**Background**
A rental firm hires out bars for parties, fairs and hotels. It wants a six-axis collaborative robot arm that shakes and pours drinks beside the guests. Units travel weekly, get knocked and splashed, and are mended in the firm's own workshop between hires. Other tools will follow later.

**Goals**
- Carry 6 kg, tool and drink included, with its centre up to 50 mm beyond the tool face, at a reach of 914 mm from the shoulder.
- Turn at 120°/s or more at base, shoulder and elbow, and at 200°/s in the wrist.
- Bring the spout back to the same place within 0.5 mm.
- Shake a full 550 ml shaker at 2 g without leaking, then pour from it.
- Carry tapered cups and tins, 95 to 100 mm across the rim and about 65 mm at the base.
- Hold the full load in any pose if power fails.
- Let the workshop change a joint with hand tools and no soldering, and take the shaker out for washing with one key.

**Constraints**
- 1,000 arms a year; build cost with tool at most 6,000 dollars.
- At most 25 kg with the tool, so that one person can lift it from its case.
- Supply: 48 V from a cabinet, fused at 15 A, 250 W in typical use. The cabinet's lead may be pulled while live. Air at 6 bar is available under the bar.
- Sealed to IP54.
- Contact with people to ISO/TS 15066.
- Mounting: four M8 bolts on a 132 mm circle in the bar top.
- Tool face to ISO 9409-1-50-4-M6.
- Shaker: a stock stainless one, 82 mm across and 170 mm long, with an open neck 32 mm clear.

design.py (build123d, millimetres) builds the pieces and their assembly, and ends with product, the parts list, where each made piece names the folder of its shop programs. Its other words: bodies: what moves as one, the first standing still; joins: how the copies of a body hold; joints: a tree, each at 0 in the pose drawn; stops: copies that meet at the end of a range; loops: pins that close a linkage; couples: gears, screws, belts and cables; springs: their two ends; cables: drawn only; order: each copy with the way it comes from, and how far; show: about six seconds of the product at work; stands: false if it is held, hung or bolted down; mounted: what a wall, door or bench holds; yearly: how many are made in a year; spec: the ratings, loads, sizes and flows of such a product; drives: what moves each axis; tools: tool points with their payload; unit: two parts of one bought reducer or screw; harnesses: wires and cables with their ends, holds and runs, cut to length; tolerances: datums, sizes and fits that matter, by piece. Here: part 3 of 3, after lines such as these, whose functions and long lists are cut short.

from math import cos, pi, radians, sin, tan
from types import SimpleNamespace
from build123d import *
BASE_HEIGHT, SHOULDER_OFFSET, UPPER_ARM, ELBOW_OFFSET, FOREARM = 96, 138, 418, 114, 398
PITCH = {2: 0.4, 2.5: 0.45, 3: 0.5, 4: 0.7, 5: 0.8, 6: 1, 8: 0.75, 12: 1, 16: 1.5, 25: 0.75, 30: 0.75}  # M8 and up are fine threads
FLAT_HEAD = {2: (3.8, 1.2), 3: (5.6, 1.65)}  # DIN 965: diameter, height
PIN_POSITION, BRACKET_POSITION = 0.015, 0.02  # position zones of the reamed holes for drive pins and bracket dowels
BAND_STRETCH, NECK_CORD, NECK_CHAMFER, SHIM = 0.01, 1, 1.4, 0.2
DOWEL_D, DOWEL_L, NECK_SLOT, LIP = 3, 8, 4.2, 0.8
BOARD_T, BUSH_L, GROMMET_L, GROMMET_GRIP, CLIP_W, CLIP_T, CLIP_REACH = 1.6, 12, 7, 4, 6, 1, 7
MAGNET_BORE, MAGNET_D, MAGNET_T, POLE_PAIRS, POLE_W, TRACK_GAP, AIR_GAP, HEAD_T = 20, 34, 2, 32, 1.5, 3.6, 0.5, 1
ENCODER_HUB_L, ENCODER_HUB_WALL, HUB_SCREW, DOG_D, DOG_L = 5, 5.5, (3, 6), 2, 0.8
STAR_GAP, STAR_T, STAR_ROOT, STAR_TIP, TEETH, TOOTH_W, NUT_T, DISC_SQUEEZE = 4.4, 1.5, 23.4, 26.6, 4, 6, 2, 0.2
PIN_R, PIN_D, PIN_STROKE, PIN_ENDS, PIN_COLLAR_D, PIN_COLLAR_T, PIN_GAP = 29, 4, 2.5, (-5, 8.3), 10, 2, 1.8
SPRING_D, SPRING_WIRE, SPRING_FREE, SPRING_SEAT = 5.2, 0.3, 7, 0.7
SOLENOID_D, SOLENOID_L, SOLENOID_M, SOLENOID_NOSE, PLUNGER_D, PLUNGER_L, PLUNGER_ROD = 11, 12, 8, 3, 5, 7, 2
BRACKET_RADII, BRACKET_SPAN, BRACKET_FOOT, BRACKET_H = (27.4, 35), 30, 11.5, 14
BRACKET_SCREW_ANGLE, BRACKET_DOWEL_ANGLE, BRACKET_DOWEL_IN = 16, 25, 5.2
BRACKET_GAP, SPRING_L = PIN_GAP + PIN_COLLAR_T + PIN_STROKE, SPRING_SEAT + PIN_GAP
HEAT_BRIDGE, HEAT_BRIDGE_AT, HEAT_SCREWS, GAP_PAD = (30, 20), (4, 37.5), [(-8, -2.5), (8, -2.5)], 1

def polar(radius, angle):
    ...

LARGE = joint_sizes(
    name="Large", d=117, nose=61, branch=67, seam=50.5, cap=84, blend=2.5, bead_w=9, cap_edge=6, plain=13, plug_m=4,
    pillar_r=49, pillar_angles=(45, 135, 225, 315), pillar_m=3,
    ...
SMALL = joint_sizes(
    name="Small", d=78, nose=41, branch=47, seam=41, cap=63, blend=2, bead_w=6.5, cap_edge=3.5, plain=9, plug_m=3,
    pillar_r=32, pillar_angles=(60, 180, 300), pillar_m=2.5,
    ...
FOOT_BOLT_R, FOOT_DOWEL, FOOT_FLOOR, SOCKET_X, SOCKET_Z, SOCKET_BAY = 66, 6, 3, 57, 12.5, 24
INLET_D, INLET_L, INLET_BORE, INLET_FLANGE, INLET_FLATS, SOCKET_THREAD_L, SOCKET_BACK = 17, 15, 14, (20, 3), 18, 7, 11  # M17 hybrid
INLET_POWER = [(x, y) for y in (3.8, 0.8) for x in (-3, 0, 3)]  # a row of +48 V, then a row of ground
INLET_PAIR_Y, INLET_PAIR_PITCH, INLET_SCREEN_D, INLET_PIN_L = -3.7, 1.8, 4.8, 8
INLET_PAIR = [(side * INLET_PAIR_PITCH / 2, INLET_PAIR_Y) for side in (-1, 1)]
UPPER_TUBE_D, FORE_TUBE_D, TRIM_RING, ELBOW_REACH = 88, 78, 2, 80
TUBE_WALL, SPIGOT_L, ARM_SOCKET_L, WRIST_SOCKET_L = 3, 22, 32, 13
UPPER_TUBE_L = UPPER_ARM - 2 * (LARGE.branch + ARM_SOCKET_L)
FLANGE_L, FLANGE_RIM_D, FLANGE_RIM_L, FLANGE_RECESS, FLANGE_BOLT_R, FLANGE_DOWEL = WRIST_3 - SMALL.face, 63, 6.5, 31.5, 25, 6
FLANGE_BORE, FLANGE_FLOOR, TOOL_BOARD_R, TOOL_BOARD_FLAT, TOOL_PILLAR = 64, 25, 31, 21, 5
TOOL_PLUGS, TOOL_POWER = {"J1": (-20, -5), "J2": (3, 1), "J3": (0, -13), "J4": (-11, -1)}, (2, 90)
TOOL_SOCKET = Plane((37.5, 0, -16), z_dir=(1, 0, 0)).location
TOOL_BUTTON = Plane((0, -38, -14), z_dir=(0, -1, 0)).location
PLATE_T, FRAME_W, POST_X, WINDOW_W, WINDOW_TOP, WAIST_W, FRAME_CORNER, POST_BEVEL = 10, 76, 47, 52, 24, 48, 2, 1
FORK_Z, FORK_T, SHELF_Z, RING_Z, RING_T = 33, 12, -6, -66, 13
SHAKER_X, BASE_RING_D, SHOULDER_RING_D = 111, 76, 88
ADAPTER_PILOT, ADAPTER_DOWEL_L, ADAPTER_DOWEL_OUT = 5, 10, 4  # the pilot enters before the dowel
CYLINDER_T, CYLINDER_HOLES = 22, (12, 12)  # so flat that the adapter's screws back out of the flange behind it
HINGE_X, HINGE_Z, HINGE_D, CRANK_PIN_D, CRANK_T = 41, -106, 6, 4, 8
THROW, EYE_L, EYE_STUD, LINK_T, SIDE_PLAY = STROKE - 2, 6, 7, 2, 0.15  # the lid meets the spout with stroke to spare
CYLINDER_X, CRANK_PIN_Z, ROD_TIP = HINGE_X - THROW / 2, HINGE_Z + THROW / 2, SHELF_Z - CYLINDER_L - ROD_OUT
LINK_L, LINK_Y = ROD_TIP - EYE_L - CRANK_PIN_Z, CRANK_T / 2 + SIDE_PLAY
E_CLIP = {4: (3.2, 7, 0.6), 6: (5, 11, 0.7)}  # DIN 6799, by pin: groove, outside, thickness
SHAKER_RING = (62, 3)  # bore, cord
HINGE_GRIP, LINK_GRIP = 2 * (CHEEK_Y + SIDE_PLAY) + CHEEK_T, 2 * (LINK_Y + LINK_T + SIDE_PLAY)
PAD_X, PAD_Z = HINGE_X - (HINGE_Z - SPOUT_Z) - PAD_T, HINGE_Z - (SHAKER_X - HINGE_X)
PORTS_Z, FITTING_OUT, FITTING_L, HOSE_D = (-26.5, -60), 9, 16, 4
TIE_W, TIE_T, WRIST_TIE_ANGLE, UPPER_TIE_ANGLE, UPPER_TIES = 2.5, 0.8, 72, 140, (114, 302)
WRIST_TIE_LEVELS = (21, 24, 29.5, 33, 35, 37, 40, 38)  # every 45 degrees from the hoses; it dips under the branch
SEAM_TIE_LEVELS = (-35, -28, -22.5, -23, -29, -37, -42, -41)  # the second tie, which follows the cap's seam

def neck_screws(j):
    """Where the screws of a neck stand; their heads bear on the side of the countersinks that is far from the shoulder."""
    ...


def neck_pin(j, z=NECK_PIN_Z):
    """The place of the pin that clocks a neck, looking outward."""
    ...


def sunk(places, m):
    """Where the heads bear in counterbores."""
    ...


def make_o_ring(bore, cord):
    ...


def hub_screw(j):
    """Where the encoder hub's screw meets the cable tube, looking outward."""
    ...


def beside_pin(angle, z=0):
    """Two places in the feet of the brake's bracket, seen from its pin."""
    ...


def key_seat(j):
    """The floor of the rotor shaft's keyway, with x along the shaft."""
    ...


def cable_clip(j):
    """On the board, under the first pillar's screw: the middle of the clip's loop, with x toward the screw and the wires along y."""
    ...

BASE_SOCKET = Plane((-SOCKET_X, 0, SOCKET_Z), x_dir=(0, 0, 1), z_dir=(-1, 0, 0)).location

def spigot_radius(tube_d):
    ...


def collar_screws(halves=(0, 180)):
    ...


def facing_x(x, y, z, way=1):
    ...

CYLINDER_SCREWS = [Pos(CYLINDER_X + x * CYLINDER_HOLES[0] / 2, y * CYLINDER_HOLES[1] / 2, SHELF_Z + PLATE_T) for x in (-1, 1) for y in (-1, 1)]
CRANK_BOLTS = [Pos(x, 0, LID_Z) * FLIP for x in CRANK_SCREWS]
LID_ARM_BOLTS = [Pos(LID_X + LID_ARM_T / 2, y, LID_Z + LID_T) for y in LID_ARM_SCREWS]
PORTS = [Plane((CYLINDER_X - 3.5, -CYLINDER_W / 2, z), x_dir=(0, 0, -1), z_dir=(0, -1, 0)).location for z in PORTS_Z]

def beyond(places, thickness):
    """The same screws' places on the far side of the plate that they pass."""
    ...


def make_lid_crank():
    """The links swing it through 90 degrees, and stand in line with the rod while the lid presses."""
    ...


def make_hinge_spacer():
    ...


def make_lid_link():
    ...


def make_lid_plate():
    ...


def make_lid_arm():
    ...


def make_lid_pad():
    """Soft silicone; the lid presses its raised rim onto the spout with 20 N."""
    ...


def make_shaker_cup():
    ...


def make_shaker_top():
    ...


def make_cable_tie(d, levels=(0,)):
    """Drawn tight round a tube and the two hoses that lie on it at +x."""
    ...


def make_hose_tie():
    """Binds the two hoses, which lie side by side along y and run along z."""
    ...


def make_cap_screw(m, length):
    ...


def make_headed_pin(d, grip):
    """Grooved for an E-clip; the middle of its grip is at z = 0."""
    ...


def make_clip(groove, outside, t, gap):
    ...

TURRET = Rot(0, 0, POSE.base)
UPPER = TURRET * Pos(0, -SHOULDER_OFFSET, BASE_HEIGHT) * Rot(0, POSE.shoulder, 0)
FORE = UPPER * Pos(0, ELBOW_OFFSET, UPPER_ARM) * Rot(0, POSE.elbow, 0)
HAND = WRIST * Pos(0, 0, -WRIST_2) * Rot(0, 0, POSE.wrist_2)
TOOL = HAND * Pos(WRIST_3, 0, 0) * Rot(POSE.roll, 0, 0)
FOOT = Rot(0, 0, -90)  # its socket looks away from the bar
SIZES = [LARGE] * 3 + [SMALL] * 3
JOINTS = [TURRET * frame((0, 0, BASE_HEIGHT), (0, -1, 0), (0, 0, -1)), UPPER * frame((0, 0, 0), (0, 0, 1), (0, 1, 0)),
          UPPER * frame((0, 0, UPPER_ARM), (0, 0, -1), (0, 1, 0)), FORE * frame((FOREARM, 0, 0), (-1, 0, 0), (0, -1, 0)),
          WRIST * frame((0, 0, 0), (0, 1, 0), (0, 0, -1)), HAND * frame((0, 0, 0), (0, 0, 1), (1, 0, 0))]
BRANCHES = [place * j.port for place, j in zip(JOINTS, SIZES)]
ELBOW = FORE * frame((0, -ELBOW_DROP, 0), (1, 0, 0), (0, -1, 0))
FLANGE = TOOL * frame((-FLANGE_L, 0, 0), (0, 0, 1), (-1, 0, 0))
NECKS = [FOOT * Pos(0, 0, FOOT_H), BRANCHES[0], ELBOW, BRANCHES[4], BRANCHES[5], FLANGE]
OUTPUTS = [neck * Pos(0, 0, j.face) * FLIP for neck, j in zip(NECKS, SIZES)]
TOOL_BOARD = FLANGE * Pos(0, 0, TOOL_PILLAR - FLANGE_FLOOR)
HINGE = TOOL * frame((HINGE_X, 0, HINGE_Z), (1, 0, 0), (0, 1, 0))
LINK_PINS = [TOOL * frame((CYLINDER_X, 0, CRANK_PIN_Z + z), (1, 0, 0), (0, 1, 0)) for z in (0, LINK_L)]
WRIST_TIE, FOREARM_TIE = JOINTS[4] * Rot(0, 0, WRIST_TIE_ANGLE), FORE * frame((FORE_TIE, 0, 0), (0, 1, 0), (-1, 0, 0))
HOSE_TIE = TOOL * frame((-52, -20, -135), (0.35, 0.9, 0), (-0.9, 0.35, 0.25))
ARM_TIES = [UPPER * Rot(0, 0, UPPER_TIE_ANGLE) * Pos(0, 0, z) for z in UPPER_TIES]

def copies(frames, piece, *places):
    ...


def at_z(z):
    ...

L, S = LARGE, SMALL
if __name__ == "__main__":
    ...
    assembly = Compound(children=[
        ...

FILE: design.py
        *copies(LINK_PINS[:1], make_lid_link(), *[at_z(y) * Rot(0, 0, -90) for y in (-LINK_Y - LINK_T, LINK_Y)]),  # Lid link
        *copies(LINK_PINS, make_headed_pin(CRANK_PIN_D, LINK_GRIP)),  # Link pin
        *copies(LINK_PINS, make_clip(*E_CLIP[CRANK_PIN_D], 2.7), at_z(LINK_GRIP / 2)),  # Link clip
        HINGE * make_headed_pin(HINGE_D, HINGE_GRIP),  # Hinge pin-1
        HINGE * at_z(HINGE_GRIP / 2) * make_clip(*E_CLIP[HINGE_D], 4.1),  # Hinge clip-1
        *copies([TOOL * Pos(HINGE_X, 0, HINGE_Z)], make_hinge_spacer(), *[Rot(a, 0, 0) * at_z(CRANK_T / 2 + 0.1) for a in (90, -90)]),  # Hinge spacer
        TOOL * make_lid_crank(),  # Lid crank-1
        TOOL * make_lid_plate(),  # Lid plate-1
        TOOL * make_lid_arm(),  # Lid arm-1
        *copies([TOOL], make_cap_screw(3, 10), *sunk(CRANK_BOLTS + LID_ARM_BOLTS, 3)),  # Lid screw
        TOOL * facing_x(PAD_X, 0, PAD_Z) * make_lid_pad(),  # Lid pad-1
        TOOL * Pos(SHAKER_X, 0) * make_shaker_cup(),  # Shaker cup-1
        TOOL * Pos(SHAKER_X, 0) * make_shaker_top(),  # Shaker top-1
        TOOL * Pos(SHAKER_X, 0, FORK_Z + SHAKER_RING[1] / 2 + 0.5) * make_o_ring(*SHAKER_RING),  # Shaker ring-1
        WRIST_TIE * make_cable_tie(S.d, WRIST_TIE_LEVELS),  # Wrist tie-1
        WRIST_TIE * make_cable_tie(S.d, SEAM_TIE_LEVELS),  # Seam tie-1
        HOSE_TIE * make_hose_tie(),  # Hose tie-1
        FOREARM_TIE * make_cable_tie(FORE_TUBE_D),  # Forearm tie-1
        *copies(ARM_TIES, make_cable_tie(UPPER_TUBE_D)),  # Upper arm tie
    ])


# ---------------------------------------------------------------- the product
def point(place, x=0, y=0, z=0):
    return [round(v, 4) for v in (place * Pos(x, y, z)).position]


def way(place, x=0, y=0, z=1):
    return [round(v, 6) for v in (place * Pos(x, y, z)).position - place.position]


def names(piece, first, last):
    return [f"{piece}-{n}" for n in range(first, last + 1)]


def every(k, piece, count):
    """The copies of a piece in joint k. A name with a capital is one that both sizes share."""
    piece, k = (piece, k) if piece[0].isupper() else (f"{SIZES[k].name} {piece}", k % 3)
    return names(piece, k * count + 1, (k + 1) * count)


def one(k, piece):
    return every(k, piece, 1)[0]


def each(k, *pieces):
    return [one(k, piece) for piece in pieces]


def made(name, material, finish, **more):
    return {name: {"folder": name.lower().replace(" ", "_"), "material": material, "finish": finish, **more}}


def bought(name, sold_as, material, finish, grams, **more):
    return {name: {"bought": sold_as, "material": material, "finish": finish, "grams": grams, **more}}


def standard(name, norm, m, length, **more):
    return {name: {"bought": f"{norm} {'' if norm == 'ISO2338' else 'M'}{m}x{length}", **more}}


def thread(male, m, place, start, end):
    return {"male": male, "d": m, "pitch": PITCH[m], "from": point(place, z=start), "to": point(place, z=end)}


def flat_screw(name, m, length):
    return bought(name, f"countersunk screw DIN 965 M{m}x{length}, class 8.8", "steel", "zinc steel", round(0.008 * m * m * length, 1),
                  threads=[thread(True, m, Pos(), -FLAT_HEAD[m][1], -length)])


def pillar(name, m, length, stud, material="brass"):
    return bought(name, f"hexagon standoff M{m} x {length}, male-female, stud {stud}", material, "nickel", round(0.02 * m * m * length, 1),
                  threads=[thread(True, m, Pos(), 0, -stud), thread(False, m, Pos(), length, max(0.8, length - 7))])


WHITE, WHITE_PLASTIC, BRIGHT = "#f2f2f4 paint", "#f2f2f4 plastic", "aluminium"
AL, CAST, ALLOY = "aluminium 6061-T6", "aluminium A356", "alloy steel 42CrMo4"
# Torque at the joint is the motor's x 100 x 0.7. The large joints are limited by their gear: 140 and 204 N m take 17.5 and 25.5 A.
# The small ones are limited by their motor: 15 and 30 N m take 2.9 and 5.8 A. Each phase has three 10 A or two 3 A contacts.
# The stars are set to slip at 1.8 and 0.4 N m, under the gears' peak; weight and payload put 1.2 and 0.15 N m on them. At a friction
# of 0.11 that takes 372 N from three discs, on radii of 21.5 and 23, and 90 N from one, on 21.5 and 19.8. The nuts reach 459 and 110 N,
# which is enough down to a friction of 0.09. Masses are in grams.
RATINGS = {
    "Large": SimpleNamespace(gear="high torque, 140 N m mean, 204 N m peak, 369 N m momentary", motor="2.4 N m, 21 A, three leads a phase, 3200 rpm",
                             amps=17.5, leads=3, gauge=18, rated=140, peak=204, static=20.9, ball=6805, tail_ball=6703, disc="free height 1.5, 153 N",
                             spline=210, cup=84, cam=126, stator=461, rotor=191, rollers=(157, 113), balls=(13, 9), tail_balls=(2.4, 1.6)),
    "Small": SimpleNamespace(gear="39 N m mean, 54 N m peak, 108 N m momentary", motor="0.25 N m, 3.4 A, two leads a phase, 5000 rpm",
                             amps=2.9, leads=2, gauge=24, rated=15, peak=30, static=8.36, ball=6704, tail_ball=6701, disc="free height 1.3, 110 N",
                             spline=75, cup=30, cam=45, stator=84, rotor=33, rollers=(71, 49), balls=(3.5, 2.4), tail_balls=(1.9, 1.2))}
SPEEDS = [150, 150, 190, 260, 260, 260]


def joint_pieces(j):
    n, r = j.name, RATINGS[j.name]
    holes = f"drilled for M{j.boss_screw[0]} on PCD {2 * j.boss_r:g}"
    gear = f"strain wave reducer, cup component set {j.gear}, 100 to 1, {r.gear}, hub bored {j.end_d} with a keyway, boss {holes}"
    motor = f"frameless torque motor {j.stator_d} x {j.stack}, bore {j.rotor_bore}, {r.motor} at 48 V"
    roller = "crossed roller bearing {} x {} x {}, split outer ring, {} kN".format(*j.roller, r.static)
    ring = f"magnetic encoder ring {MAGNET_D} x {MAGNET_BORE} x {MAGNET_T}, axial, nonius {POLE_PAIRS}/{POLE_PAIRS - 1} pole pairs, poles {POLE_W} wide"
    return {
        **made(f"{n} housing", CAST, WHITE), **made(f"{n} cap", "PC-ABS", WHITE_PLASTIC),
        **made(f"{n} gasket", "foam", "#d4d4d8 rubber"), **made(f"{n} band", "rubber NBR", "#77777d rubber"),
        **made(f"{n} slide ring", "PTFE", "white plastic"), **made(f"{n} bearing carrier", AL, BRIGHT),
        **made(f"{n} motor carrier", AL, BRIGHT), **made(f"{n} rear plate", AL, BRIGHT),
        **made(f"{n} output hub", ALLOY, "steel"), **made(f"{n} output flange", "aluminium 7075-T6", BRIGHT),
        **made(f"{n} cable tube", "stainless steel 304", "stainless steel"), **made(f"{n} rotor shaft", ALLOY, "steel"),
        **made(f"{n} brake hub", ALLOY, "steel", threads=[thread(True, j.hub_d, Pos(), j.thread_top, j.thread_z)]),
        **made(f"{n} brake star", "steel C45", "blackened steel"), **made(f"{n} brake washer", "spring steel", "steel"),
        **made(f"{n} drive board", "FR4", "green"),
        **made(f"{n} brake nut", ALLOY, "steel", threads=[thread(False, j.hub_d, Pos(), 0, NUT_T)]), **made(f"{n} encoder hub", AL, BRIGHT),
        **bought(f"{n} circular spline", gear, "cast iron", "grey steel", r.spline),
        **bought(f"{n} flexspline", gear, "alloy steel", "bright steel", r.cup),
        **bought(f"{n} wave generator", gear, "bearing steel", "bright steel", r.cam),
        **bought(f"{n} key", "parallel key DIN6885 A {0} x {0} x {1}, steel C45".format(*j.key), "steel C45", "steel",
                 round(0.007 * j.key[0] ** 2 * j.key[1], 1)),
        **bought(f"{n} drive pin", "hardened dowel pin {} m6 x {}, steel, ISO 8734".format(*j.drive_pin), "hardened steel", "ground steel",
                 round(0.006 * j.drive_pin[0] ** 2 * j.drive_pin[1], 1)),
        **bought(f"{n} stator", motor, "laminated silicon steel, copper", "copper", r.stator),
        **bought(f"{n} rotor", motor, "steel ring with neodymium magnets", "nickel", r.rotor),
        **bought(f"{n} output bearing outer ring", roller, "bearing steel", "ground steel", r.rollers[0]),
        **bought(f"{n} output bearing inner ring", roller, "bearing steel", "ground steel", r.rollers[1]),
        **bought(f"{n} rotor bearing outer ring", f"sealed ball bearing {r.ball}-2RS", "bearing steel", "ground steel", r.balls[0]),
        **bought(f"{n} rotor bearing inner ring", f"sealed ball bearing {r.ball}-2RS", "bearing steel", "ground steel", r.balls[1]),
        **bought(f"{n} tube bearing outer ring", f"sealed ball bearing {r.tail_ball}-2RS", "bearing steel", "ground steel", r.tail_balls[0]),
        **bought(f"{n} tube bearing inner ring", f"sealed ball bearing {r.tail_ball}-2RS", "bearing steel", "ground steel", r.tail_balls[1]),
        **bought(f"{n} tube seal", "shaft seal {} x {} x {}, NBR".format(*j.tube_seal), "rubber NBR", "black rubber", 1),
        **bought(f"{n} output seal", "shaft seal {} x {} x {}, NBR".format(*j.output_seal), "rubber NBR", "black rubber", j.output_seal[0] // 6),
        **bought(f"{n} input seal", "shaft seal {} x {} x {}, NBR".format(*j.input_seal), "rubber NBR", "black rubber", 2),
        **bought(f"{n} disc spring", "ball bearing disc spring {} x {} x {}, {}".format(*j.disc, r.disc), "spring steel", "blackened steel",
                 round(0.0062 * (j.disc[1] ** 2 - j.disc[0] ** 2) * j.disc[2], 1), flexible=True),
        **bought(f"{n} circlip", f"external circlip DIN 471 {j.end_d} x {j.circlip[1]}", "spring steel", "blackened steel", j.end_d / 16, flexible=True),
        **bought(f"{n} friction shim", f"diamond-coated friction shim for cup set {j.gear}, {holes}", "steel", "grey steel", j.tube[0] / 20),
        **bought(f"{n} output shim", f"shim ring {j.output_seal[1]} x {j.roller[1]}, picked to clamp the bearing", "steel", "steel", 1),
        **bought(f"{n} rotor shim", f"shim ring {j.input_seal[1]} x {j.ball[1]}, picked to leave 0.02 of end play", "steel", "steel",
                 round(0.0062 * (j.ball[1] ** 2 - j.input_seal[1] ** 2) * SHIM, 1)),
        **bought(f"{n} wire bush", f"slit flanged bush {j.bush[0]} x {j.tube[1]} x {BUSH_L}, flange {j.bush[1]}, plastic", "PA66", "dark grey plastic", 0.8),
        **bought(f"{n} grommet", f"slit cable grommet for a bore of {j.tube[1]} and a bundle of {j.bundle}", "rubber NBR", "black rubber", j.tube[1] / 10),
        **bought(f"{n} cable clip", f"nylon P-clip {j.bundle:.0f} mm, {CLIP_W} wide, M3, black", "PA66", "black plastic", 0.2, flexible=True),
        f"{n} neck seal": {"bought": f"ORING {j.seat - 2 * NECK_CORD}x{NECK_CORD}", "material": "rubber NBR"},
        **bought(f"{n} cap screw", f"sealing socket screw M{j.pillar_m}x8 with a captive silicone ring", "stainless steel", "stainless steel", 0.7,
                 threads=[thread(True, j.pillar_m, Pos(), 0, -8)]),
        **bought(f"{n} motor encoder ring", ring, "steel", "dark grey steel", 7), **bought(f"{n} output encoder ring", ring, "steel", "dark grey steel", 7),
        **bought(f"{n} hub screw", "set screw with a dog point ISO 4028 M{}x{}".format(*HUB_SCREW), "steel", "blackened steel", 0.2,
                 threads=[thread(True, HUB_SCREW[0], Pos(), HUB_SCREW[1] - DOG_L, 0)]),
        **standard(f"{n} plug screw", "ISO4026", j.plug_m, 4, finish="blackened steel"), **standard(f"{n} tie screw", "ISO4762", *j.tie_screw),
        **standard(f"{n} board screw", "ISO4762", j.pillar_m, 6), **standard(f"{n} clip screw", "ISO4762", j.pillar_m, 8),
        **standard(f"{n} bracket screw", "ISO4762", *j.bracket_screw), **standard(f"{n} neck pin", "ISO2338", DOWEL_D, DOWEL_L),
        **standard(f"{n} flange screw", "ISO4762", *j.flange_screw), **standard(f"{n} flexspline screw", "ISO4762", *j.boss_screw),
        **standard(f"{n} spline screw", "ISO4762", *j.spline_screw), **standard(f"{n} dowel", "ISO2338", DOWEL_D, DOWEL_L),
        **flat_screw(f"{n} neck screw", *j.neck_screw),
        **pillar(f"{n} board pillar", j.pillar_m, j.board_pillar, j.stud), **pillar(f"{n} cap pillar", j.pillar_m, j.cap_pillar, j.stud, "steel")}


# The solenoid is pulled in from the 48 V with 0.59 A for 50 ms: 2.5 N across the open gap, and 1.8 N with a hot coil, against the spring's 0.5 N.
# It is then held with 0.1 A, 0.7 W: over 2 N against the spring's 1.05 N.
SOLENOID = f"tubular push solenoid {SOLENOID_D} x {SOLENOID_L}, 12 V 2 W, 72 ohm, 0.6 A in pulses, stroke 3, with a tail pin"
AIR_CYLINDER = f"compact air cylinder 16 x 25, side ports M5, 121 N at 6 bar, rear face tapped M4 on a {CYLINDER_HOLES[0]} mm square"
SHAKER = "cocktail shaker 550 ml with an open neck"
PIECES = {
    **joint_pieces(LARGE), **joint_pieces(SMALL),
    **made("Foot", AL, WHITE), **made("Arm socket", AL, BRIGHT), **made("Upper arm tube", AL, WHITE),
    **made("Collar half", "PC-ABS", WHITE_PLASTIC), **made("Elbow", CAST, WHITE), **made("Trim ring", AL, "#66666c paint"),
    **made("Forearm tube", AL, WHITE), **made("Wrist socket", AL, WHITE), **made("Tool flange", AL, BRIGHT),

    **made("Tool board", "FR4", "green"), **made("Brake bracket", "aluminium 7075-T6", BRIGHT), **made("Brake pin", ALLOY, "bright steel"),
    **made("Brake spring", "spring steel", "steel"), **made("Heat bridge", AL, BRIGHT),
    **bought("Gap pad", "thermal gap pad {} x {}, self-adhesive, 3 W/m K".format(*HEAT_BRIDGE), "silicone", "grey rubber", 2),
    **made("Adapter plate", AL, BRIGHT), **made("Shelf", AL, BRIGHT), **made("Window plate", AL, BRIGHT),
    **made("Fork plate", AL, BRIGHT), **made("Ring plate", AL, BRIGHT), **made("Hinge cheek", AL, BRIGHT),
    **made("Lid crank", "aluminium 7075-T6", "dark grey aluminium"), **made("Lid plate", AL, BRIGHT), **made("Lid arm", AL, BRIGHT),
    **made("Hinge spacer", "acetal (POM)", "black plastic"), **made("Lid pad", "silicone", "#e6dcd4 rubber"),
    **bought("Base socket", "circular connector M17 hybrid, male, panel, 63 V, 6 power pins of 8 A and a screened data pair, earthed shell, with leads",
             "brass", "nickel", 26, threads=[thread(True, 16, Pos(), 0, -SOCKET_THREAD_L)]),
    **bought("Tool socket", "circular connector M12 A, 12 pins, flush panel, 30 V, 1.5 A", "brass", "nickel", 16,
             threads=[thread(True, 16, Pos(), 0, -SOCKET_THREAD_L)]),
    **bought("Guiding button", "sealed push button 12 mm, 24 V", "stainless steel", "chrome", 8, threads=[thread(True, 12, Pos(), 0, -8)]),
    **bought("Motor encoder head", "off-axis nonius encoder chip iC-MU150, DFN 5 x 5", "epoxy", "black plastic", 0.1),
    **bought("Output encoder head", "off-axis absolute nonius encoder chip iC-MU150, DFN 5 x 5", "epoxy", "black plastic", 0.1),
    **bought("Brake solenoid", SOLENOID, "steel", "zinc steel", 8, threads=[thread(True, SOLENOID_M, Pos(), 0, -SOLENOID_NOSE)]),
    **bought("Brake plunger", SOLENOID, "steel", "bright steel", 1.4),
    **bought("Cylinder body", AIR_CYLINDER, "aluminium", BRIGHT, 95,
             threads=[thread(False, 4, p, 0, -9) for p in beyond(CYLINDER_SCREWS, PLATE_T)] + [thread(False, 5, p, 0, -4.5) for p in PORTS]),
    **bought("Cylinder rod", AIR_CYLINDER, "stainless steel", "chrome", 22, threads=[thread(False, 4, Pos(CYLINDER_X, 0, ROD_TIP), 0, 10)]),
    **made("Rod eye", "stainless steel 303", "stainless steel"), **made("Lid link", "stainless steel 304", "stainless steel"),
    **bought("Hinge pin", f"headed hinge pin {HINGE_D} x {HINGE_GRIP:g}, grooved for an E-clip", "stainless steel", "stainless steel", 12),
    **bought("Link pin", f"headed hinge pin {CRANK_PIN_D} x {LINK_GRIP:g}, grooved for an E-clip", "stainless steel", "stainless steel", 2),
    "Hinge clip": {"bought": "DIN6799 5", "material": "stainless steel", "finish": "stainless steel"},
    "Link clip": {"bought": "DIN6799 3.2", "material": "stainless steel", "finish": "stainless steel"},
    "Shaker ring": {"bought": "ORING {}x{}".format(*SHAKER_RING), "material": "silicone"},
    **bought("Air fitting", "push-in throttle elbow M5, 4 mm hose", "brass", "nickel", 7, threads=[thread(True, 5, Pos(), 0, -3.5)]),
    **bought("Shaker cup", SHAKER, "stainless steel 304", "chrome", 125), **bought("Shaker top", SHAKER, "stainless steel 304", "chrome", 75),
    **{name: piece for place in ("Wrist", "Seam", "Hose", "Forearm", "Upper arm")
       for name, piece in bought(f"{place} tie", "cable tie 2.5 x 300, natural", "PA66", WHITE_PLASTIC, 0.8, flexible=True).items()},
    **standard("Heat bridge screw", "ISO4762", 3, 12), **standard("Bar screw", "ISO4762", 4, 10, finish="stainless steel"),
    **standard("Bracket dowel", "ISO2338", DOWEL_D, DOWEL_L), **standard("Elbow plug screw", "ISO4026", LARGE.plug_m, 4, finish="blackened steel"),
    **standard("Tool board screw", "ISO4762", 2.5, 5), **standard("Adapter screw", "ISO4762", 6, 12, finish="stainless steel"),
    **standard("Frame screw", "ISO4762", 4, 16, finish="stainless steel"), **standard("Cylinder screw", "ISO4762", 4, 12, finish="stainless steel"),
    **standard("Lid screw", "ISO4762", 3, 10, finish="stainless steel"), **standard("Adapter dowel", "ISO2338", FLANGE_DOWEL, ADAPTER_DOWEL_L),
    **flat_screw("Collar screw", 2, 6), **pillar("Tool board pillar", 2.5, TOOL_PILLAR, 3.5)}

# The housings of J1 and J2 ride on the link after their joint, the others on the link before it.
LINKS = ["base", "shoulder", "upper arm", "forearm", "wrist 1", "wrist 2", "tool"]
HOUSING_LINK = [LINKS[n] for n in (1, 2, 2, 3, 4, 5)]
OUTPUT_LINK = [LINKS[n] for n in (0, 1, 3, 4, 5, 6)]


def housing_side(k):
    j, count, posts = SIZES[k], len(SIZES[k].pillars), len(SIZES[k].posts)
    return (each(k, "housing", "plug screw", "gasket", "cap", "bearing carrier", "motor carrier", "output bearing outer ring", "output seal",
                 "circular spline", "input seal", "stator", "rear plate", "drive board", "Motor encoder head", "Output encoder head",
                 "output shim", "rotor shim", "Brake bracket", "Brake solenoid", "Brake spring", "cable clip", "clip screw")
            + every(k, "cap screw", count) + every(k, "cap pillar", count) + every(k, "board pillar", posts) + every(k, "board screw", posts - 1)
            + every(k, "tie screw", j.ties) + every(k, "spline screw", j.splines) + every(k, "dowel", 2) + every(k, "rotor bearing outer ring", 2)
            + every(k, "bracket screw", 2) + every(k, "Bracket dowel", 2)
            + (each(k, "Heat bridge", "Gap pad") + every(k, "Heat bridge screw", 2) if j is LARGE else []))


def output_side(k):
    j = SIZES[k]
    return (each(k, "output bearing inner ring", "output hub", "output flange", "slide ring", "cable tube", "flexspline", "output encoder ring", "band",
                 "friction shim", "encoder hub", "hub screw", "neck seal", "neck pin", "tube bearing inner ring", "wire bush", "grommet")
            + every(k, "flange screw", len(j.flange_screws)) + every(k, "drive pin", len(j.drive_pins)) + every(k, "flexspline screw", j.bolts)
            + every(k, "neck screw", j.necks))


def socket_screws(n):
    """The neck screws of the upper arm's first or second socket, which follow those of the three large joints."""
    return names("Large neck screw", (2 + n) * LARGE.necks + 1, (3 + n) * LARGE.necks)


def bodies():
    found = {link: [] for link in LINKS}
    found["base"] += ["Foot-1", "Base socket-1"]
    found["upper arm"] += ["Upper arm tube-1", *names("Arm socket", 1, 2), *names("Collar half", 1, 4), *names("Collar screw", 1, 16),
                           *socket_screws(1), *socket_screws(2), *names("Upper arm tie", 1, 2), *names("Large neck seal", 4, 5), *names("Large neck pin", 4, 5)]
    found["wrist 1"] += ["Wrist tie-1", "Seam tie-1"]
    found["wrist 2"] += ["Hose tie-1"]
    found["forearm"] += ["Elbow-1", "Elbow plug screw-1", "Trim ring-1", "Forearm tube-1", "Wrist socket-1", "Small band-4", "Forearm tie-1",
                         *names("Small neck screw", 25, 32), "Small neck seal-4", "Small neck pin-4"]
    found["tool"] += ["Tool flange-1", "Tool socket-1", "Guiding button-1", "Tool board-1", *names("Tool board pillar", 1, 3), *names("Tool board screw", 1, 3),
                      "Adapter dowel-1", "Adapter plate-1", *names("Adapter screw", 1, 4), "Shelf-1", "Window plate-1", "Fork plate-1", "Ring plate-1",
                      *names("Frame screw", 1, 12), *names("Bar screw", 1, 2), *names("Hinge cheek", 1, 2), "Cylinder body-1", *names("Cylinder screw", 1, 4),
                      *names("Air fitting", 1, 2), "Hinge pin-1", "Hinge clip-1", *names("Hinge spacer", 1, 2), "Shaker cup-1", "Shaker top-1",
                      "Shaker ring-1"]
    found["lid"] = ["Lid crank-1", "Lid plate-1", "Lid arm-1", "Lid pad-1", *names("Lid screw", 1, 4)]
    found["piston"] = ["Cylinder rod-1", "Rod eye-1"]
    found["link"] = [*names("Lid link", 1, 2), *names("Link pin", 1, 2), *names("Link clip", 1, 2)]
    for k in range(6):
        found[HOUSING_LINK[k]] += housing_side(k)
        found[OUTPUT_LINK[k]] += output_side(k)
        found[f"rotor {k + 1}"] = every(k, "rotor bearing inner ring", 2) + every(k, "disc spring", SIZES[k].discs) + each(
            k, "rotor shaft", "rotor", "wave generator", "key", "circlip", "tube seal", "brake hub", "brake washer", "brake nut",
            "tube bearing outer ring", "motor encoder ring")
        found[f"brake star {k + 1}"] = each(k, "brake star")
        found[f"brake pin {k + 1}"] = each(k, "Brake pin", "Brake plunger")
    return found


def joint_joins(k):
    j = SIZES[k]
    pairs = [("stator", "motor carrier", "glue"), ("rotor", "rotor shaft", "glue"), ("cable tube", "output hub", "press"),
             ("output encoder ring", "encoder hub", "glue"), ("output seal", "housing", "press"), ("input seal", "motor carrier", "press"),
             ("tube seal", "rotor shaft", "press"), ("tube bearing outer ring", "brake hub", "press"), ("wave generator", "rotor shaft", "glue"),
             ("brake hub", "rotor shaft", "press"), ("circlip", "rotor shaft", "snap"), ("motor encoder ring", "brake hub", "glue"),
             ("brake nut", "brake hub", "glue"), ("Motor encoder head", "drive board", "solder"), ("Output encoder head", "drive board", "solder"),
             ("wire bush", "cable tube", "press"), ("grommet", "output flange", "press"), ("neck pin", "output flange", "press")]
    rows = [("rotor bearing inner ring", 2, "rotor shaft"), ("dowel", 2, "bearing carrier"), ("drive pin", len(j.drive_pins), "output hub"),
            ("Bracket dowel", 2, "Brake bracket")]
    return ([[one(k, a), one(k, b), how] for a, b, how in pairs + [("Gap pad", "Heat bridge", "glue")] * (j is LARGE)]
            + [[copy, one(k, seat), "press"] for piece, count, seat in rows for copy in every(k, piece, count)])


def joint_motions(k):
    # The brake is drawn off. The motor backs the tooth away from the pin before the solenoid pushes.
    place, brake, n = JOINTS[k], JOINTS[k] * SIZES[k].brake, k + 1
    return [{"name": f"J{n}", "type": "hinge", "on": LINKS[k], "moves": LINKS[n], "at": point(place), "axis": way(place, z=-1 if k < 2 else 1),
             "range": [-360, 360]},
            {"name": f"J{n} rotor", "type": "hinge", "on": HOUSING_LINK[k], "moves": f"rotor {n}", "at": point(place), "axis": way(place)},
            {"name": f"J{n} slip", "type": "hinge", "on": f"rotor {n}", "moves": f"brake star {n}", "at": point(place), "axis": way(place),
             "holds_by": each(k, "brake washer", "brake star")},
            {"name": f"J{n} brake", "type": "slide", "on": HOUSING_LINK[k], "moves": f"brake pin {n}", "at": point(brake, z=BRACKET_GAP),
             "axis": way(brake), "range": [0, PIN_STROKE]}]


def put(what, direction=None, travel=40):
    step = {"put": [what] if isinstance(what, str) else what}
    return {**step, "from": direction, "travel": travel} if direction else step


def group(name, *steps):
    return {"group": name, "steps": list(steps)}


def screw_in(screws, base, places):
    return [put(screw, way(base * place), 20) for screw, place in zip(screws, places)]


def joint_steps(k):
    """A joint is built aside, and wired and tried as a module. The two splines mesh in the output; the cam enters them last, turning slowly."""
    j, place, n, posts = SIZES[k], JOINTS[k], k + 1, len(SIZES[k].posts)
    front, rear, dowels = way(place), way(place, z=-1), every(k, "dowel", 2)
    bearings = [list(rings) for rings in zip(every(k, "rotor bearing inner ring", 2), every(k, "rotor bearing outer ring", 2))]
    cooling = [one(k, "Heat bridge"), every(k, "Heat bridge screw", 2), one(k, "Gap pad")] if j is LARGE else []
    return [
        group(f"rotor {n}", put(one(k, "rotor shaft")), put(one(k, "rotor"), rear), put(bearings[0], front), put(bearings[1], rear),
              put(one(k, "tube seal"), front)),
        group(f"hub {n}", put(one(k, "output hub")), put(every(k, "drive pin", len(j.drive_pins)), front), put(one(k, "cable tube"), rear)),
        group(f"output {n}", put(one(k, "bearing carrier")), put(one(k, "output shim"), front),
              put(each(k, "output bearing outer ring", "output bearing inner ring"), front), put(dowels[1], front), put(f"@hub {n}", rear, 60),
              *[put(what, rear, 120) for what in (*each(k, "friction shim", "flexspline"), every(k, "flexspline screw", j.bolts),
                                                  one(k, "circular spline"), every(k, "spline screw", j.splines))]),
        group(f"clutch {n}", put(one(k, "brake hub")), put(each(k, "tube bearing outer ring", "tube bearing inner ring"), front),
              *[put(piece, front) for piece in each(k, "brake star", "brake washer") + every(k, "disc spring", j.discs)[::-1] + each(k, "brake nut")],
              put(one(k, "motor encoder ring"), rear)),
        group(f"brake {n}", put(one(k, "Brake bracket")), put(every(k, "Bracket dowel", 2), front), put(each(k, "Brake solenoid", "Brake plunger"), rear)),
        group(f"cartridge {n}", put(one(k, "motor carrier")), put(one(k, "rotor shim"), rear, 50), put(one(k, "stator"), rear, 50),
              put(f"@rotor {n}", rear, 80),
              *[put(what, rear, 50) for what in (one(k, "rear plate"), every(k, "board pillar", posts), every(k, "cap pillar", len(j.pillars)),
                                                 f"@clutch {n}", *each(k, "Brake spring", "Brake pin"), f"@brake {n}", every(k, "bracket screw", 2), *cooling)],
              put(one(k, "input seal"), front), put(one(k, "key"), way(place * key_seat(j)), 10),
              *[put(piece, front) for piece in (*each(k, "wave generator", "circlip"), dowels[0])], put(f"@output {n}", front, 120)),
        group(f"board {n}", put(one(k, "drive board")), put(one(k, "Motor encoder head"), front), put(one(k, "Output encoder head"), rear)),
        group(f"encoder {n}", put(one(k, "encoder hub")), put(one(k, "output encoder ring"), front)),
        group(f"joint {n}", put(one(k, "housing")), put(one(k, "plug screw"), rear), put(f"@cartridge {n}", rear, 140),
              put(every(k, "tie screw", j.ties), front, 70), *[put(piece, front) for piece in each(k, "output seal", "output flange", "slide ring")],
              put(every(k, "flange screw", len(j.flange_screws)), front), put(one(k, "neck pin"), way(NECKS[k] * neck_pin(j)), 20),
              put(f"@board {n}", rear), put(every(k, "board screw", posts - 1), rear), put(f"@encoder {n}", rear),
              {"put": each(k, "hub screw"), "path": [way(OUTPUTS[k] * hub_screw(j), z=7), way(place, z=-40)]},
              put(one(k, "wire bush"), rear), put(one(k, "grommet"), front), *[put(piece, rear) for piece in each(k, "cable clip", "clip screw")])]


def couple_up(j, neck, screws, band=None):
    """Screw a neck to what sits in it, and stretch the band over the screws."""
    return screw_in(screws, neck, neck_screws(j)) + ([{"put": [band], "in_place": "opened"}] if band else [])


def output_steps(k, what):
    """Brings the next sub-assembly onto joint k's neck or output."""
    j = SIZES[k]
    return ([put(piece, way(JOINTS[k], z=-1 if k < 2 else 1)) for piece in (one(k, "neck seal"), what)]
            + couple_up(j, NECKS[k], every(k, "neck screw", j.necks), one(k, "band")))


TIED = {"Wrist tie-1": "Small housing-2", "Seam tie-1": "Small housing-2", "Forearm tie-1": "Forearm tube-1",
        "Upper arm tie-1": "Upper arm tube-1", "Upper arm tie-2": "Upper arm tube-1"}


def order():
    """Threads get locking compound, but those of the caps, the collars and the fork plate, which comes off to free the shaker.

    The gears are packed with grease. The links are bonded in a jig that holds them by their necks' pins and slots."""
    out, back, up, down, near = way(TOOL, 1, 0, 0), way(TOOL, -1, 0, 0), way(TOOL), way(TOOL, z=-1), way(TOOL, 0, -1, 0)
    along_upper, along_fore, into_flange = way(UPPER), way(FORE, 1, 0, 0), way(FLANGE)
    steps = [step for k in range(6) for step in joint_steps(k)]
    steps += [
        group("upper link", put("Arm socket-1"), put("Large neck pin-4", way(BRANCHES[1] * neck_pin(LARGE))),
              put("Upper arm tube-1", along_upper), put("Arm socket-2", along_upper), put("Large neck pin-5", way(BRANCHES[2] * neck_pin(LARGE)))),
        group("fore link", put("Elbow-1"), put("Elbow plug screw-1", way(ELBOW)), put("Trim ring-1", along_fore), put("Forearm tube-1", along_fore),
              put("Wrist socket-1", along_fore), put("Small neck pin-4", way(BRANCHES[3] * neck_pin(SMALL)))),
        group("flange", put("Tool flange-1"), put(names("Tool board pillar", 1, 3), into_flange), put("Tool board-1", into_flange),
              put(names("Tool board screw", 1, 3), into_flange), put("Tool socket-1", up), put("Guiding button-1", near)),
        group("ring", put("Ring plate-1"), put(names("Hinge cheek", 1, 2), down), put(names("Frame screw", 5, 8), up)),
        group("cylinder", put(["Cylinder body-1", "Cylinder rod-1"]), put("Rod eye-1", down)),
        group("lid", put("Lid plate-1"), put("Lid arm-1", down), put(names("Lid screw", 3, 4), up), put("Lid crank-1", up),
              put(names("Lid screw", 1, 2), down, 20), put("Lid pad-1", out)),
        # The tool is built on the bench. Its four flange screws stay in it behind the cylinder, and a key reaches them through the window.
        group("tool", put("Shelf-1"), put("Adapter plate-1", back), put(names("Frame screw", 1, 2), back), put(names("Adapter screw", 1, 4), out, 60),
              put("@cylinder", down), put(names("Cylinder screw", 1, 4), up),
              put("Window plate-1", out), put(names("Bar screw", 1, 2), out), put("@ring", out, 60), put(names("Frame screw", 3, 4), down),
              put("@lid", down, 60), put(names("Hinge spacer", 1, 2), out), put("Hinge pin-1", near, 60), put("Hinge clip-1", back, 15),
              put(names("Lid link", 1, 2), back, 20), put(names("Link pin", 1, 2), near, 18), put(names("Link clip", 1, 2), back, 15),
              put(names("Air fitting", 1, 2), near)),
        put("Foot-1"), put("Base socket-1", way(FOOT * BASE_SOCKET)),
        *output_steps(0, "@joint 1"), *output_steps(1, "@joint 2"),
        put("Large neck seal-4", along_upper), put("@upper link", along_upper), *couple_up(LARGE, BRANCHES[1], socket_screws(1)),
        put("Large neck seal-5", along_upper), put("@joint 3", along_upper), *couple_up(LARGE, BRANCHES[2], socket_screws(2)),
        *[put(f"Collar half-{2 * n + 1 + half}", way(BRANCHES[n + 1], 0, 1 - 2 * half, 0), 70) for n in (0, 1) for half in (0, 1)],
        *screw_in(names("Collar screw", 1, 8), BRANCHES[1], collar_screws()), *screw_in(names("Collar screw", 9, 16), BRANCHES[2], collar_screws()),
        *output_steps(2, "@fore link"),
        put("Small neck seal-4", along_fore), put("@joint 4", along_fore),
        *couple_up(SMALL, BRANCHES[3], names("Small neck screw", 25, 32), "Small band-4"),
        *output_steps(3, "@joint 5"), *output_steps(4, "@joint 6"), *output_steps(5, "@flange")]
    for k, j in enumerate(SIZES):
        steps += [put(what, way(JOINTS[k], z=-1), 60) for what in (one(k, "gasket"), one(k, "cap"), every(k, "cap screw", len(j.pillars)))]
    return steps + [
        put("Adapter dowel-1", out), put("@tool", out),
        put(["Shaker cup-1", "Shaker top-1"], up, 160), put("Shaker ring-1", up), put("Fork plate-1", up), put(names("Frame screw", 9, 12), up),
        *[{"put": [tie], "in_place": "opened"} for tie in (*TIED, "Hose tie-1")]]


# ---------------------------------------------------------------- wiring
# Rails: the cabinet feeds 48 V (250 W typical, fused at 15 A) to the base socket; its planner keeps all axes together under 700 W.
# Its hybrid cable has a twisted, screened pair for CAN. The socket's leads end in two plugs, at which J1 parts from the foot.
# The 48 V pass from board to board through each cable tube, on three loose fine wires a pole. The wrist hangs on J5 of the elbow's
# board, on two wires a pole behind a 7 A fuse. A twisted CAN pair and an earth wire run beside them, on plugs of their own; one pillar
# of each board bonds its joint to that earth. Each drive board steps down to 12 V, 0.15 A (gate drivers), and on to 5 V, 0.16 A
# (both encoder heads) and 3.3 V. Its bridge feeds the motor through J3, and a peak-and-hold switch on the 48 V the brake's solenoid
# through J4. The tool board makes 24 V, 0.6 A for the tool socket, and reads the guiding button. All CAN transceivers stand 60 V on the pair.
# At each data plug of a board, a two-way TVS pair that blocks 54 V leads discharges into the ground plane.
# The stop button gives a category 1 stop: the motors brake, the pins are let go under 300 rpm, and the cabinet then cuts the 48 V.
# If the supply fails, the boards live on the braking motors' current down to that speed.
# A joint's fine angle is its motor encoder's over 100; the output encoder tells which of the motor's turns that is. Board and cabinet
# both store the joint's own turn, and the arm does not start if these, or the stored and the measured angle, differ.
# All bus plugs pass the cable tubes before the bushes go in. The wires twist between a clip on the board and a grommet in the output flange.
def over_board(k, x, y, height):
    return point(JOINTS[k] * SIZES[k].board, x, y, BOARD_T + height)


def wire_way(j):
    """Where the bus passes the flats of the cartridge, as the board sees it."""
    return j.flat + 3.4, -10


def by_branch(k):
    """The wires' way from the board's edge, past the flats of the cartridge, into the branch."""
    j, (x, y) = SIZES[k], wire_way(SIZES[k])
    return [point(JOINTS[k], *p) for p in ((x, -y, j.back_z), (x + 1, -y, j.plate_z + 7), (j.carrier_d / 2 + 4, -y / 2, -12))]


def by_tube(k):
    """The wires' way from the clip into the cable tube, and along it."""
    j = SIZES[k]
    rise = j.board_top - j.encoder_z + j.bundle
    return [over_board(k, *polar((j.post_r - CLIP_REACH) * 0.8, j.post_angles[0] - 30), 0.7 * rise),
            over_board(k, *polar(j.tube[0] / 2 + 1, j.post_angles[0] - 35), rise + 1),
            point(JOINTS[k], z=j.tube_z + 4), point(JOINTS[k]), point(JOINTS[k], z=j.tube_top)]


def plug(k, ref, **more):
    j = SIZES[k]
    out = {"out": way(JOINTS[k] * j.board, *polar(1, j.power[ref][1]), 0)} if ref in j.power else {}
    return {"board": one(k, "drive board"), "ref": ref, **out, **more}


def tool_plug(ref, **more):
    return {"board": "Tool board-1", "ref": ref, **more}


def terminals(copy, how, place, at, out, row, pitch):
    return {"on": copy, "by": how, "at": point(place, *at), "out": way(place, *out), "row": way(place, *row), "pitch": pitch}


def harness(name, after, start, end, length, through, wires):
    return {"name": name, "after": after, "ends": {"a": start, "b": end}, "runs": [["a", length, *through, "b"]],
            "wires": [[net, f"a.{n}", f"b.{n}", size, amps] for n, (net, size, amps) in enumerate(wires, 1)]}


# Free lengths: plugs to the clip, clip to grommet, grommet to the next board's edge, from there to its plugs; the motor's and the brake's leads.
LENGTHS = {"Large": SimpleNamespace(J2=20, J5=31, J7=22, tube=200, branch=70, J1=17, J6=25, motor=70, brake=22),
           "Small": SimpleNamespace(J2=25, J7=23, tube=142, branch=58, J1=37, J6=22, motor=55, brake=20)}
INLET_LEAD, FOOT_LEAD, UPPER_ARM_LEAD, FOREARM_LEAD, WRIST_LEAD, FLANGE_LEADS = 60, 100, 112, 370, 78, (70, 60)
FOOT_PLUGS, FOOT_PLUG_X, FOOT_PLUG_Y = {"power": ("Nano-Fit 2x3", 1), "data": ("JST SM 3", -1)}, 8, 12  # kind, and side of the foot


def tube_side(k, power="J2"):
    """The part of a bus harness from a board's plugs through its joint to the grommet."""
    j, long, clip = SIZES[k], LENGTHS[SIZES[k].name], JOINTS[k] * cable_clip(SIZES[k])
    return {"ends": {f"power {k + 1}": plug(k, power), f"data {k + 1}": plug(k, "J7")},
            "holds": {"clip": {"by": one(k, "cable clip"), "after": one(k, "clip screw"), "at": point(clip), "along": way(clip, 0, -1, 0)},
                      "grommet": {"by": one(k, "grommet"), "after": one(k, "grommet"), "at": point(JOINTS[k], z=j.face - j.dish), "along": way(JOINTS[k])}},
            "runs": [[f"power {k + 1}", getattr(long, power), "clip", long.tube, *by_tube(k), "grommet"], [f"data {k + 1}", long.J7, "clip"]]}


def branch_side(k, start, length, after):
    """The part from a hold, through a joint's branch, to its board; these plugs part the arm at that neck."""
    j, long, fork = SIZES[k], LENGTHS[SIZES[k].name], f"fork {k + 1}"
    return {"ends": {f"power {k + 1}": plug(k, "J1", after=after), f"data {k + 1}": plug(k, "J6", after=after)},
            "holds": {fork: {"at": over_board(k, *wire_way(j), -4), "along": way(JOINTS[k], z=-1)}},
            "runs": [[start, length, *by_branch(k)[::-1], fork, long.J1, f"power {k + 1}"], [fork, long.J6, f"data {k + 1}"]]}


def taped(name, socket, k, tube_d, depth, after):
    """A strip of tape over the bus, in the socket at joint k's branch."""
    return {"holds": {name: {"by": "tape", "on": socket, "after": after, "along": way(BRANCHES[k]),
                             "at": point(BRANCHES[k], 5.5 - spigot_radius(tube_d), 0, depth + 10)}}}


def bus(n, after, first, last, count, gauge, amps, *parts, feed="+48V"):
    """Joins parts into a harness: count wires a pole, the CAN pair and the earth, from the pins that first lists to those of last."""
    wires = [(feed, f"AWG{gauge} PTFE flex red", amps / count)] * count + [("GND", f"AWG{gauge} PTFE flex black", amps / count)] * count
    wires += [("CANH", "twisted pair AWG26 PTFE flex white", 0.05), ("CANL", "twisted pair AWG26 PTFE flex blue", 0.05), ("FE", "AWG26 PTFE flex pink", 0)]
    return {"name": f"Bus {n}", "after": after,
            **{key: {name: item for part in parts for name, item in part.get(key, {}).items()} for key in ("ends", "holds")},
            "runs": [run for part in parts for run in part.get("runs", [])],
            "wires": [[net, a, b, size, load] for (net, size, load), a, b in zip(wires, first, last)]}


def bus_pins(board, count):
    return [f"power {board}.{n + 1}" for n in range(2 * count)] + [f"data {board}.{n}" for n in (1, 2, 3)]


def foot_plug(name, out, **more):
    """One half of a plug pair. It is mated above the foot's rim, and then lies on its floor."""
    kind, side = FOOT_PLUGS[name]
    return {"on": "Foot-1", "by": kind, "at": point(FOOT, FOOT_PLUG_X, side * FOOT_PLUG_Y, FOOT_FLOOR + 4), "out": way(FOOT, out, 0, 0),
            "row": way(FOOT, 0, 1, 0), **more}


def inlet():
    """The base socket's leads, one to a contact; their plugs pass the threaded hole."""
    contacts = {"power": INLET_POWER, "data": [*INLET_PAIR, (0, INLET_PAIR_Y - INLET_PAIR_PITCH)]}
    parts = [{"ends": {f"{name} in": {**terminals("Base socket-1", "lead", FOOT * BASE_SOCKET, (0, 3 * side, -SOCKET_BACK), (0, 0, -1), (1, 0, 0), 3),
                                      "pins": {str(n): point(FOOT * BASE_SOCKET, x, y, -SOCKET_BACK) for n, (x, y) in enumerate(contacts[name], 1)}},
                       f"{name} 0": foot_plug(name, -1)},
              "runs": [[f"{name} in", INLET_LEAD, point(FOOT, -24, side * 20, SOCKET_Z), f"{name} 0"]]} for name, (_, side) in FOOT_PLUGS.items()]
    return {**bus(0, "Base socket-1", bus_pins("in", 3), bus_pins(0, 3), 3, 22, 15, *parts), "name": "Inlet"}


def buses():
    base = {"ends": {f"{name} 0": foot_plug(name, 1, mates=f"Inlet.{name} 0", after="Base socket-1") for name in FOOT_PLUGS},
            "runs": [["grommet", FOOT_LEAD, point(FOOT, 12, side * 30, SOCKET_Z), point(FOOT, 34, side * 22, SOCKET_Z), f"{name} 0"]
                     for name, (_, side) in FOOT_PLUGS.items()]}
    upper_arm = {"runs": [{"via": ["socket 1", UPPER_TUBE_L - 15, "socket 2"], "cover": "braid"}]}
    forearm = {"runs": [{"via": ["grommet", FOREARM_LEAD, point(FORE, 15, -18), point(FORE, ELBOW_REACH), "socket"], "cover": "braid"}]}
    flange = {"ends": {"power 7": tool_plug("J1", out=way(TOOL_BOARD, *polar(1, TOOL_POWER[1]), 0)), "data 7": tool_plug("J4")},
              "runs": [["grommet", length, end] for length, end in zip(FLANGE_LEADS, ("power 7", "data 7"))]}
    return [inlet(), bus(1, one(0, "hub screw"), bus_pins(0, 3), bus_pins(1, 3), 3, 22, 15, tube_side(0), base),
            bus(2, one(1, "hub screw"), bus_pins(1, 3), bus_pins(2, 3), 3, 22, 15, tube_side(1),
                branch_side(0, "grommet", LENGTHS["Large"].branch, "@joint 2")),
            bus(3, "@joint 3", bus_pins(2, 3), bus_pins(3, 3), 3, 22, 15, upper_arm,
                *[taped(f"socket {k}", f"Arm socket-{k}", k, UPPER_TUBE_D, ARM_SOCKET_L, "Arm socket-2") for k in (1, 2)],
                *[branch_side(k, f"socket {k}", UPPER_ARM_LEAD, "@joint 3") for k in (1, 2)]),
            bus(4, one(2, "hub screw"), bus_pins(3, 2), bus_pins(4, 2), 2, 20, 7, tube_side(2, "J5"), forearm,
                taped("socket", "Wrist socket-1", 3, FORE_TUBE_D, WRIST_SOCKET_L, "@fore link"), branch_side(3, "socket", WRIST_LEAD, "@joint 4"),
                feed="WRIST_48V>+48V"),
            *[bus(k + 1, one(k - 1, "hub screw"), bus_pins(k, 2), bus_pins(k + 1, 2), 2, 24, amps, tube_side(k - 1),
                  branch_side(k, "grommet", LENGTHS["Small"].branch, f"@joint {k + 1}")) for k, amps in ((4, 5), (5, 3))],
            bus(7, one(5, "hub screw"), bus_pins(6, 2), bus_pins(7, 2), 2, 24, 0.6, tube_side(5), flange)]

def air_line(n):
    """A hose that the bar ties along the outside of the arm. While it is on, it allows the bar's moves, not the joints' full turns."""
    side, lie = (n - 0.5) * HOSE_D, HOSE_D / 2 + 0.1
    stations = [("tool", TOOL * PORTS[n], (FITTING_L, 0, FITTING_OUT), (1, 0, 0)),
                ("tool", TOOL, *[((7, -25, -68), (-0.25, -0.1, -1)), ((17, -30, -100), (-0.1, -0.3, -1))][n]),
                ("tool", TOOL, *[((-8, -28, -110), (-0.6, 0, -0.8)), ((-5, -31, -133), (-0.85, 0.2, -0.5))][n]),
                ("wrist 2", HOSE_TIE, (0, side, 0), (0, 0, 1)),
                ("wrist 2", HAND, (20 - side, 42, -80), (0.05, 0.25, 1)),
                ("wrist 2", HAND, (34 - side, 44, 5), (0.1, -0.2, 1)),
                ("wrist 1", WRIST_TIE, (SMALL.r + lie, side, WRIST_TIE_LEVELS[0]), (0.05, 0, -1)),
                ("wrist 1", WRIST_TIE, (SMALL.r + lie, side, SEAM_TIE_LEVELS[0] + TIE_W / 2), (0.1, -0.5, -1)),
                ("wrist 1", JOINTS[4], (38, 26, -44 - side), (0.85, -0.5, -0.05)),
                ("forearm", FORE, (FOREARM - 38, -22 - side, 40), (-0.5, 0.85, 0.15)),
                ("forearm", FORE, (FOREARM - 56, 28, 33 - side), (-0.4, 0.7, -0.6)),
                ("forearm", FOREARM_TIE, (FORE_TUBE_D / 2 + lie, side, 0), (0, 0.3, 1)),
                ("forearm", FORE, (110, 45, 4 - side), (-1, 0, -0.1)),
                ("forearm", FORE, (25, 42, -14 - side), (-1, -0.15, -0.35)),
                ("forearm", FORE, (-29, -2, -44 - side), (-0.35, -0.85, -0.4)),
                ("upper arm", UPPER, (-44 - side, 60, UPPER_ARM - 60), (-0.1, -0.75, -0.65)),
                ("upper arm", ARM_TIES[1], (LARGE.r + 3, side, 30), (-0.35, 0, -1)),
                ("upper arm", ARM_TIES[1], (UPPER_TUBE_D / 2 + lie, side, 0), (-0.15, 0, -1)),
                ("upper arm", UPPER, (-50, 21 - side, 190), (0, 0, -1)),
                ("upper arm", ARM_TIES[0], (UPPER_TUBE_D / 2 + lie, side, 0), (0.2, 0, -1)),
                ("upper arm", ARM_TIES[0], (LARGE.r + 6, side, -40), (0.35, -0.2, -1)),
                ("shoulder", TURRET, (-68, 0, 45 + side), (0.1, 1, -0.3)),
                ("base", TURRET, (-100 + side, 65 + side / 2, lie), (-0.5, 1, 0))]  # beside the cabinet's plug
    return {"d": HOSE_D, "finish": "#dde4e8 plastic",
            "through": [[body, point(place, *at), way(place, *along)] for body, place, at, along in stations]}


def harnesses():
    found = buses()
    for k, (place, j) in enumerate(zip(JOINTS, SIZES)):
        gap, lead_z, brake, rating, long = j.flat + 4.5, (j.stack_z + j.plate_z) / 2, place * j.brake, RATINGS[j.name], LENGTHS[j.name]
        motor = terminals(one(k, "stator"), "lead", place, (j.stator_d / 2 - j.rim, 0, lead_z), (1, 0, 0), (0, 1, 0), 2)
        motor["pins"] = {str(n + 1): point(place, j.stator_d / 2 - j.rim, 1.8 * (1 - n // rating.leads),
                                           lead_z + 1.8 * (n % rating.leads - (rating.leads - 1) / 2))
                         for n in range(3 * rating.leads)}
        x, y = j.plugs["J3"]
        through = [point(place, gap, -1, j.back_z), over_board(k, gap, 3, 0), over_board(k, (gap + x) / 2, y, j.plug_h + 4.5)]
        found.append(harness(f"Motor {k + 1}", f"@board {k + 1}", motor, plug(k, "J3", fitted_in_place=True), long.motor, through,
                             [(phase, f"AWG{rating.gauge} PTFE {colour}", rating.amps / rating.leads)
                              for phase, colour in zip("UVW", ("yellow", "green", "blue")) for _ in range(rating.leads)]))
        coil = terminals(one(k, "Brake solenoid"), "lead", brake, (0, SOLENOID_D / 2, BRACKET_H + SOLENOID_L - 2), (0, 1, 0), (1, 0, 0), 1.2)
        found.append(harness(f"Brake {k + 1}", f"@board {k + 1}", coil, plug(k, "J4"), long.brake, [],
                             [("BRAKE_48V", "AWG26 PTFE red", 0.1), ("BRAKE", "AWG26 PTFE black", 0.1)]))
    socket = terminals("Tool socket-1", "lead", FLANGE * TOOL_SOCKET, (0, 0, -SOCKET_BACK), (0, 0, -1), (0, 1, 0), 0.85)
    nets = "+24V GND RS485_A RS485_B DI1 DI2 DO1 DO2 AI AO +24V GND".split()
    colours = "brown blue white green pink yellow black grey red violet brown blue".split()
    button = terminals("Guiding button-1", "lead", FLANGE * TOOL_BUTTON, (0, 0, -14), (0, 0, -1), (0, 1, 0), 2)
    return found + [
        harness("Tool socket", "Tool socket-1", socket, tool_plug("J2", after="Guiding button-1"), 28, [],
                [(net, f"AWG30 PTFE {colour}", 0.3) for net, colour in zip(nets, colours)]),
        harness("Button", "Guiding button-1", button, tool_plug("J3"), 25, [], [("BUTTON", "AWG28 PTFE white", 0.01), ("GND", "AWG28 PTFE black", 0.01)])]


def pin_holes(places, d, zone=PIN_POSITION):
    return {"features": [{"at": point(place), "d": d, "size": "H7", "position": zone} for place in places]}


def tolerances():
    found = {"Brake bracket": pin_holes(beside_pin(BRACKET_DOWEL_ANGLE, 1), DOWEL_D, BRACKET_POSITION)}
    for j in (LARGE, SMALL):
        found[f"{j.name} rear plate"] = pin_holes([j.brake * place for place in beside_pin(BRACKET_DOWEL_ANGLE, -1)], DOWEL_D)
        found[f"{j.name} output hub"] = pin_holes([Pos(x, y, j.hub_top - 1) for x, y in j.drive_pins], j.drive_pin[0])
        found[f"{j.name} output flange"] = pin_holes([Pos(x, y, j.hub_top + 1) for x, y in j.drive_pins], j.drive_pin[0] + j.pin_play)
    return found


product = {
    "name": "Bartender collaborative robot arm",
    "yearly": 1000,
    "pieces": PIECES,
    "bodies": bodies(),
    "joins": [join for k in range(6) for join in joint_joins(k)] + [[tie, link, "tie"] for tie, link in TIED.items()] + [
        ["Arm socket-1", "Upper arm tube-1", "glue"], ["Arm socket-2", "Upper arm tube-1", "glue"], ["Elbow-1", "Forearm tube-1", "glue"],
        ["Wrist socket-1", "Forearm tube-1", "glue"], ["Trim ring-1", "Elbow-1", "glue"], ["Hinge clip-1", "Hinge pin-1", "snap"],
        ["Link clip-1", "Link pin-1", "snap"], ["Link clip-2", "Link pin-2", "snap"],
        ["Large neck pin-4", "Arm socket-1", "press"], ["Large neck pin-5", "Arm socket-2", "press"],
        ["Small neck pin-4", "Wrist socket-1", "press"], ["Adapter dowel-1", "Tool flange-1", "press"], ["Lid pad-1", "Lid arm-1", "glue"]],
    "joints": [motion for k in range(6) for motion in joint_motions(k)] + [
        {"name": "lid cylinder", "type": "slide", "on": "tool", "moves": "piston", "at": point(TOOL, CYLINDER_X, 0, ROD_TIP),
         "axis": way(TOOL, z=-1), "range": [0, THROW]},
        {"name": "lid link", "type": "hinge", "on": "piston", "moves": "link", "at": point(LINK_PINS[1]), "axis": way(LINK_PINS[1])},
        {"name": "lid", "type": "hinge", "on": "tool", "moves": "lid", "at": point(TOOL, HINGE_X, 0, HINGE_Z), "axis": way(TOOL, 0, -1, 0), "range": [0, 90]}],
    "loops": [{"between": ["link", "lid"], "at": point(LINK_PINS[0]), "axis": way(LINK_PINS[0])}],
    "stops": [{"joint": "lid cylinder", "at": 0, "between": ["Cylinder rod-1", "Cylinder body-1"]},
              {"joint": "lid cylinder", "at": THROW, "between": ["Lid pad-1", "Shaker top-1"]}] + [
        {"joint": f"J{k + 1} brake", "at": end, "between": each(k, *pair)} for k in range(6)
        for end, pair in ((0, ("Brake plunger", "Brake solenoid")), (PIN_STROKE, ("Brake pin", "Brake bracket")))],
    "couples": [{"follows": f"J{k + 1} rotor", "drive": f"J{k + 1}", "ratio": -100, "between": each(k, "wave generator", "flexspline"), "unit": True}
                for k in range(6)],
    "springs": [{"copy": one(k, "Brake spring"), "from": [f"brake pin {k + 1}", point(JOINTS[k] * j.brake, z=PIN_GAP)],
                 "to": [HOUSING_LINK[k], point(JOINTS[k] * j.brake, z=-SPRING_SEAT)]} for k, j in enumerate(SIZES)],
    "drives": [{"joint": f"J{k + 1}", "by": each(k, "stator", "rotor"), "rated": RATINGS[j.name].rated, "peak": RATINGS[j.name].peak,
                "speed": SPEEDS[k], "brake": True} for k, j in enumerate(SIZES)] + [
        {"joint": f"J{k + 1} brake", "by": each(k, "Brake solenoid", "Brake plunger"), "rated": 1.8, "peak": 2.5, "speed": 100} for k in range(6)] + [
        {"joint": "lid cylinder", "by": ["Cylinder body-1", "Cylinder rod-1"], "rated": 90, "peak": 121, "speed": 100}],
    "tools": [{"on": "Tool flange-1", "at": point(TOOL), "payload_kg": 6}],
    "tolerances": tolerances(),
    "order": order(),
    "harnesses": harnesses(),
    "cables": [air_line(0), air_line(1)],
    "show": [{"move": {"J6": 150, "J2": 6, "J3": -8}, "seconds": 1.1}, {"move": {"lid cylinder": THROW}, "seconds": 0.5},
             {"move": {"J1": -35, "J2": 14, "J3": -25, "J4": -25, "J5": 25}, "seconds": 1},
             *[{"move": {"J3": elbow, "J4": wrist, "J6": roll}, "seconds": 0.45} for elbow, wrist, roll in [(-5, -45, 160), (-28, -5, 100)] * 2],
             {"move": {"J1": 0, "J2": 0, "J3": 0, "J4": 0, "J5": 0, "J6": 110}, "seconds": 1.1},
             {"move": {"lid cylinder": 0}, "seconds": 0.5}, {"move": {"J6": 0}, "seconds": 1}],
    "stands": False,
    "mounted": ["Foot-1"],
    "spec": {"grams": 18900, "volts": 48, "watts": 250, "ip": 54, "mates": [["Tool flange-1", "PCD 50"], ["Foot-1", "PCD 132"]]},
}
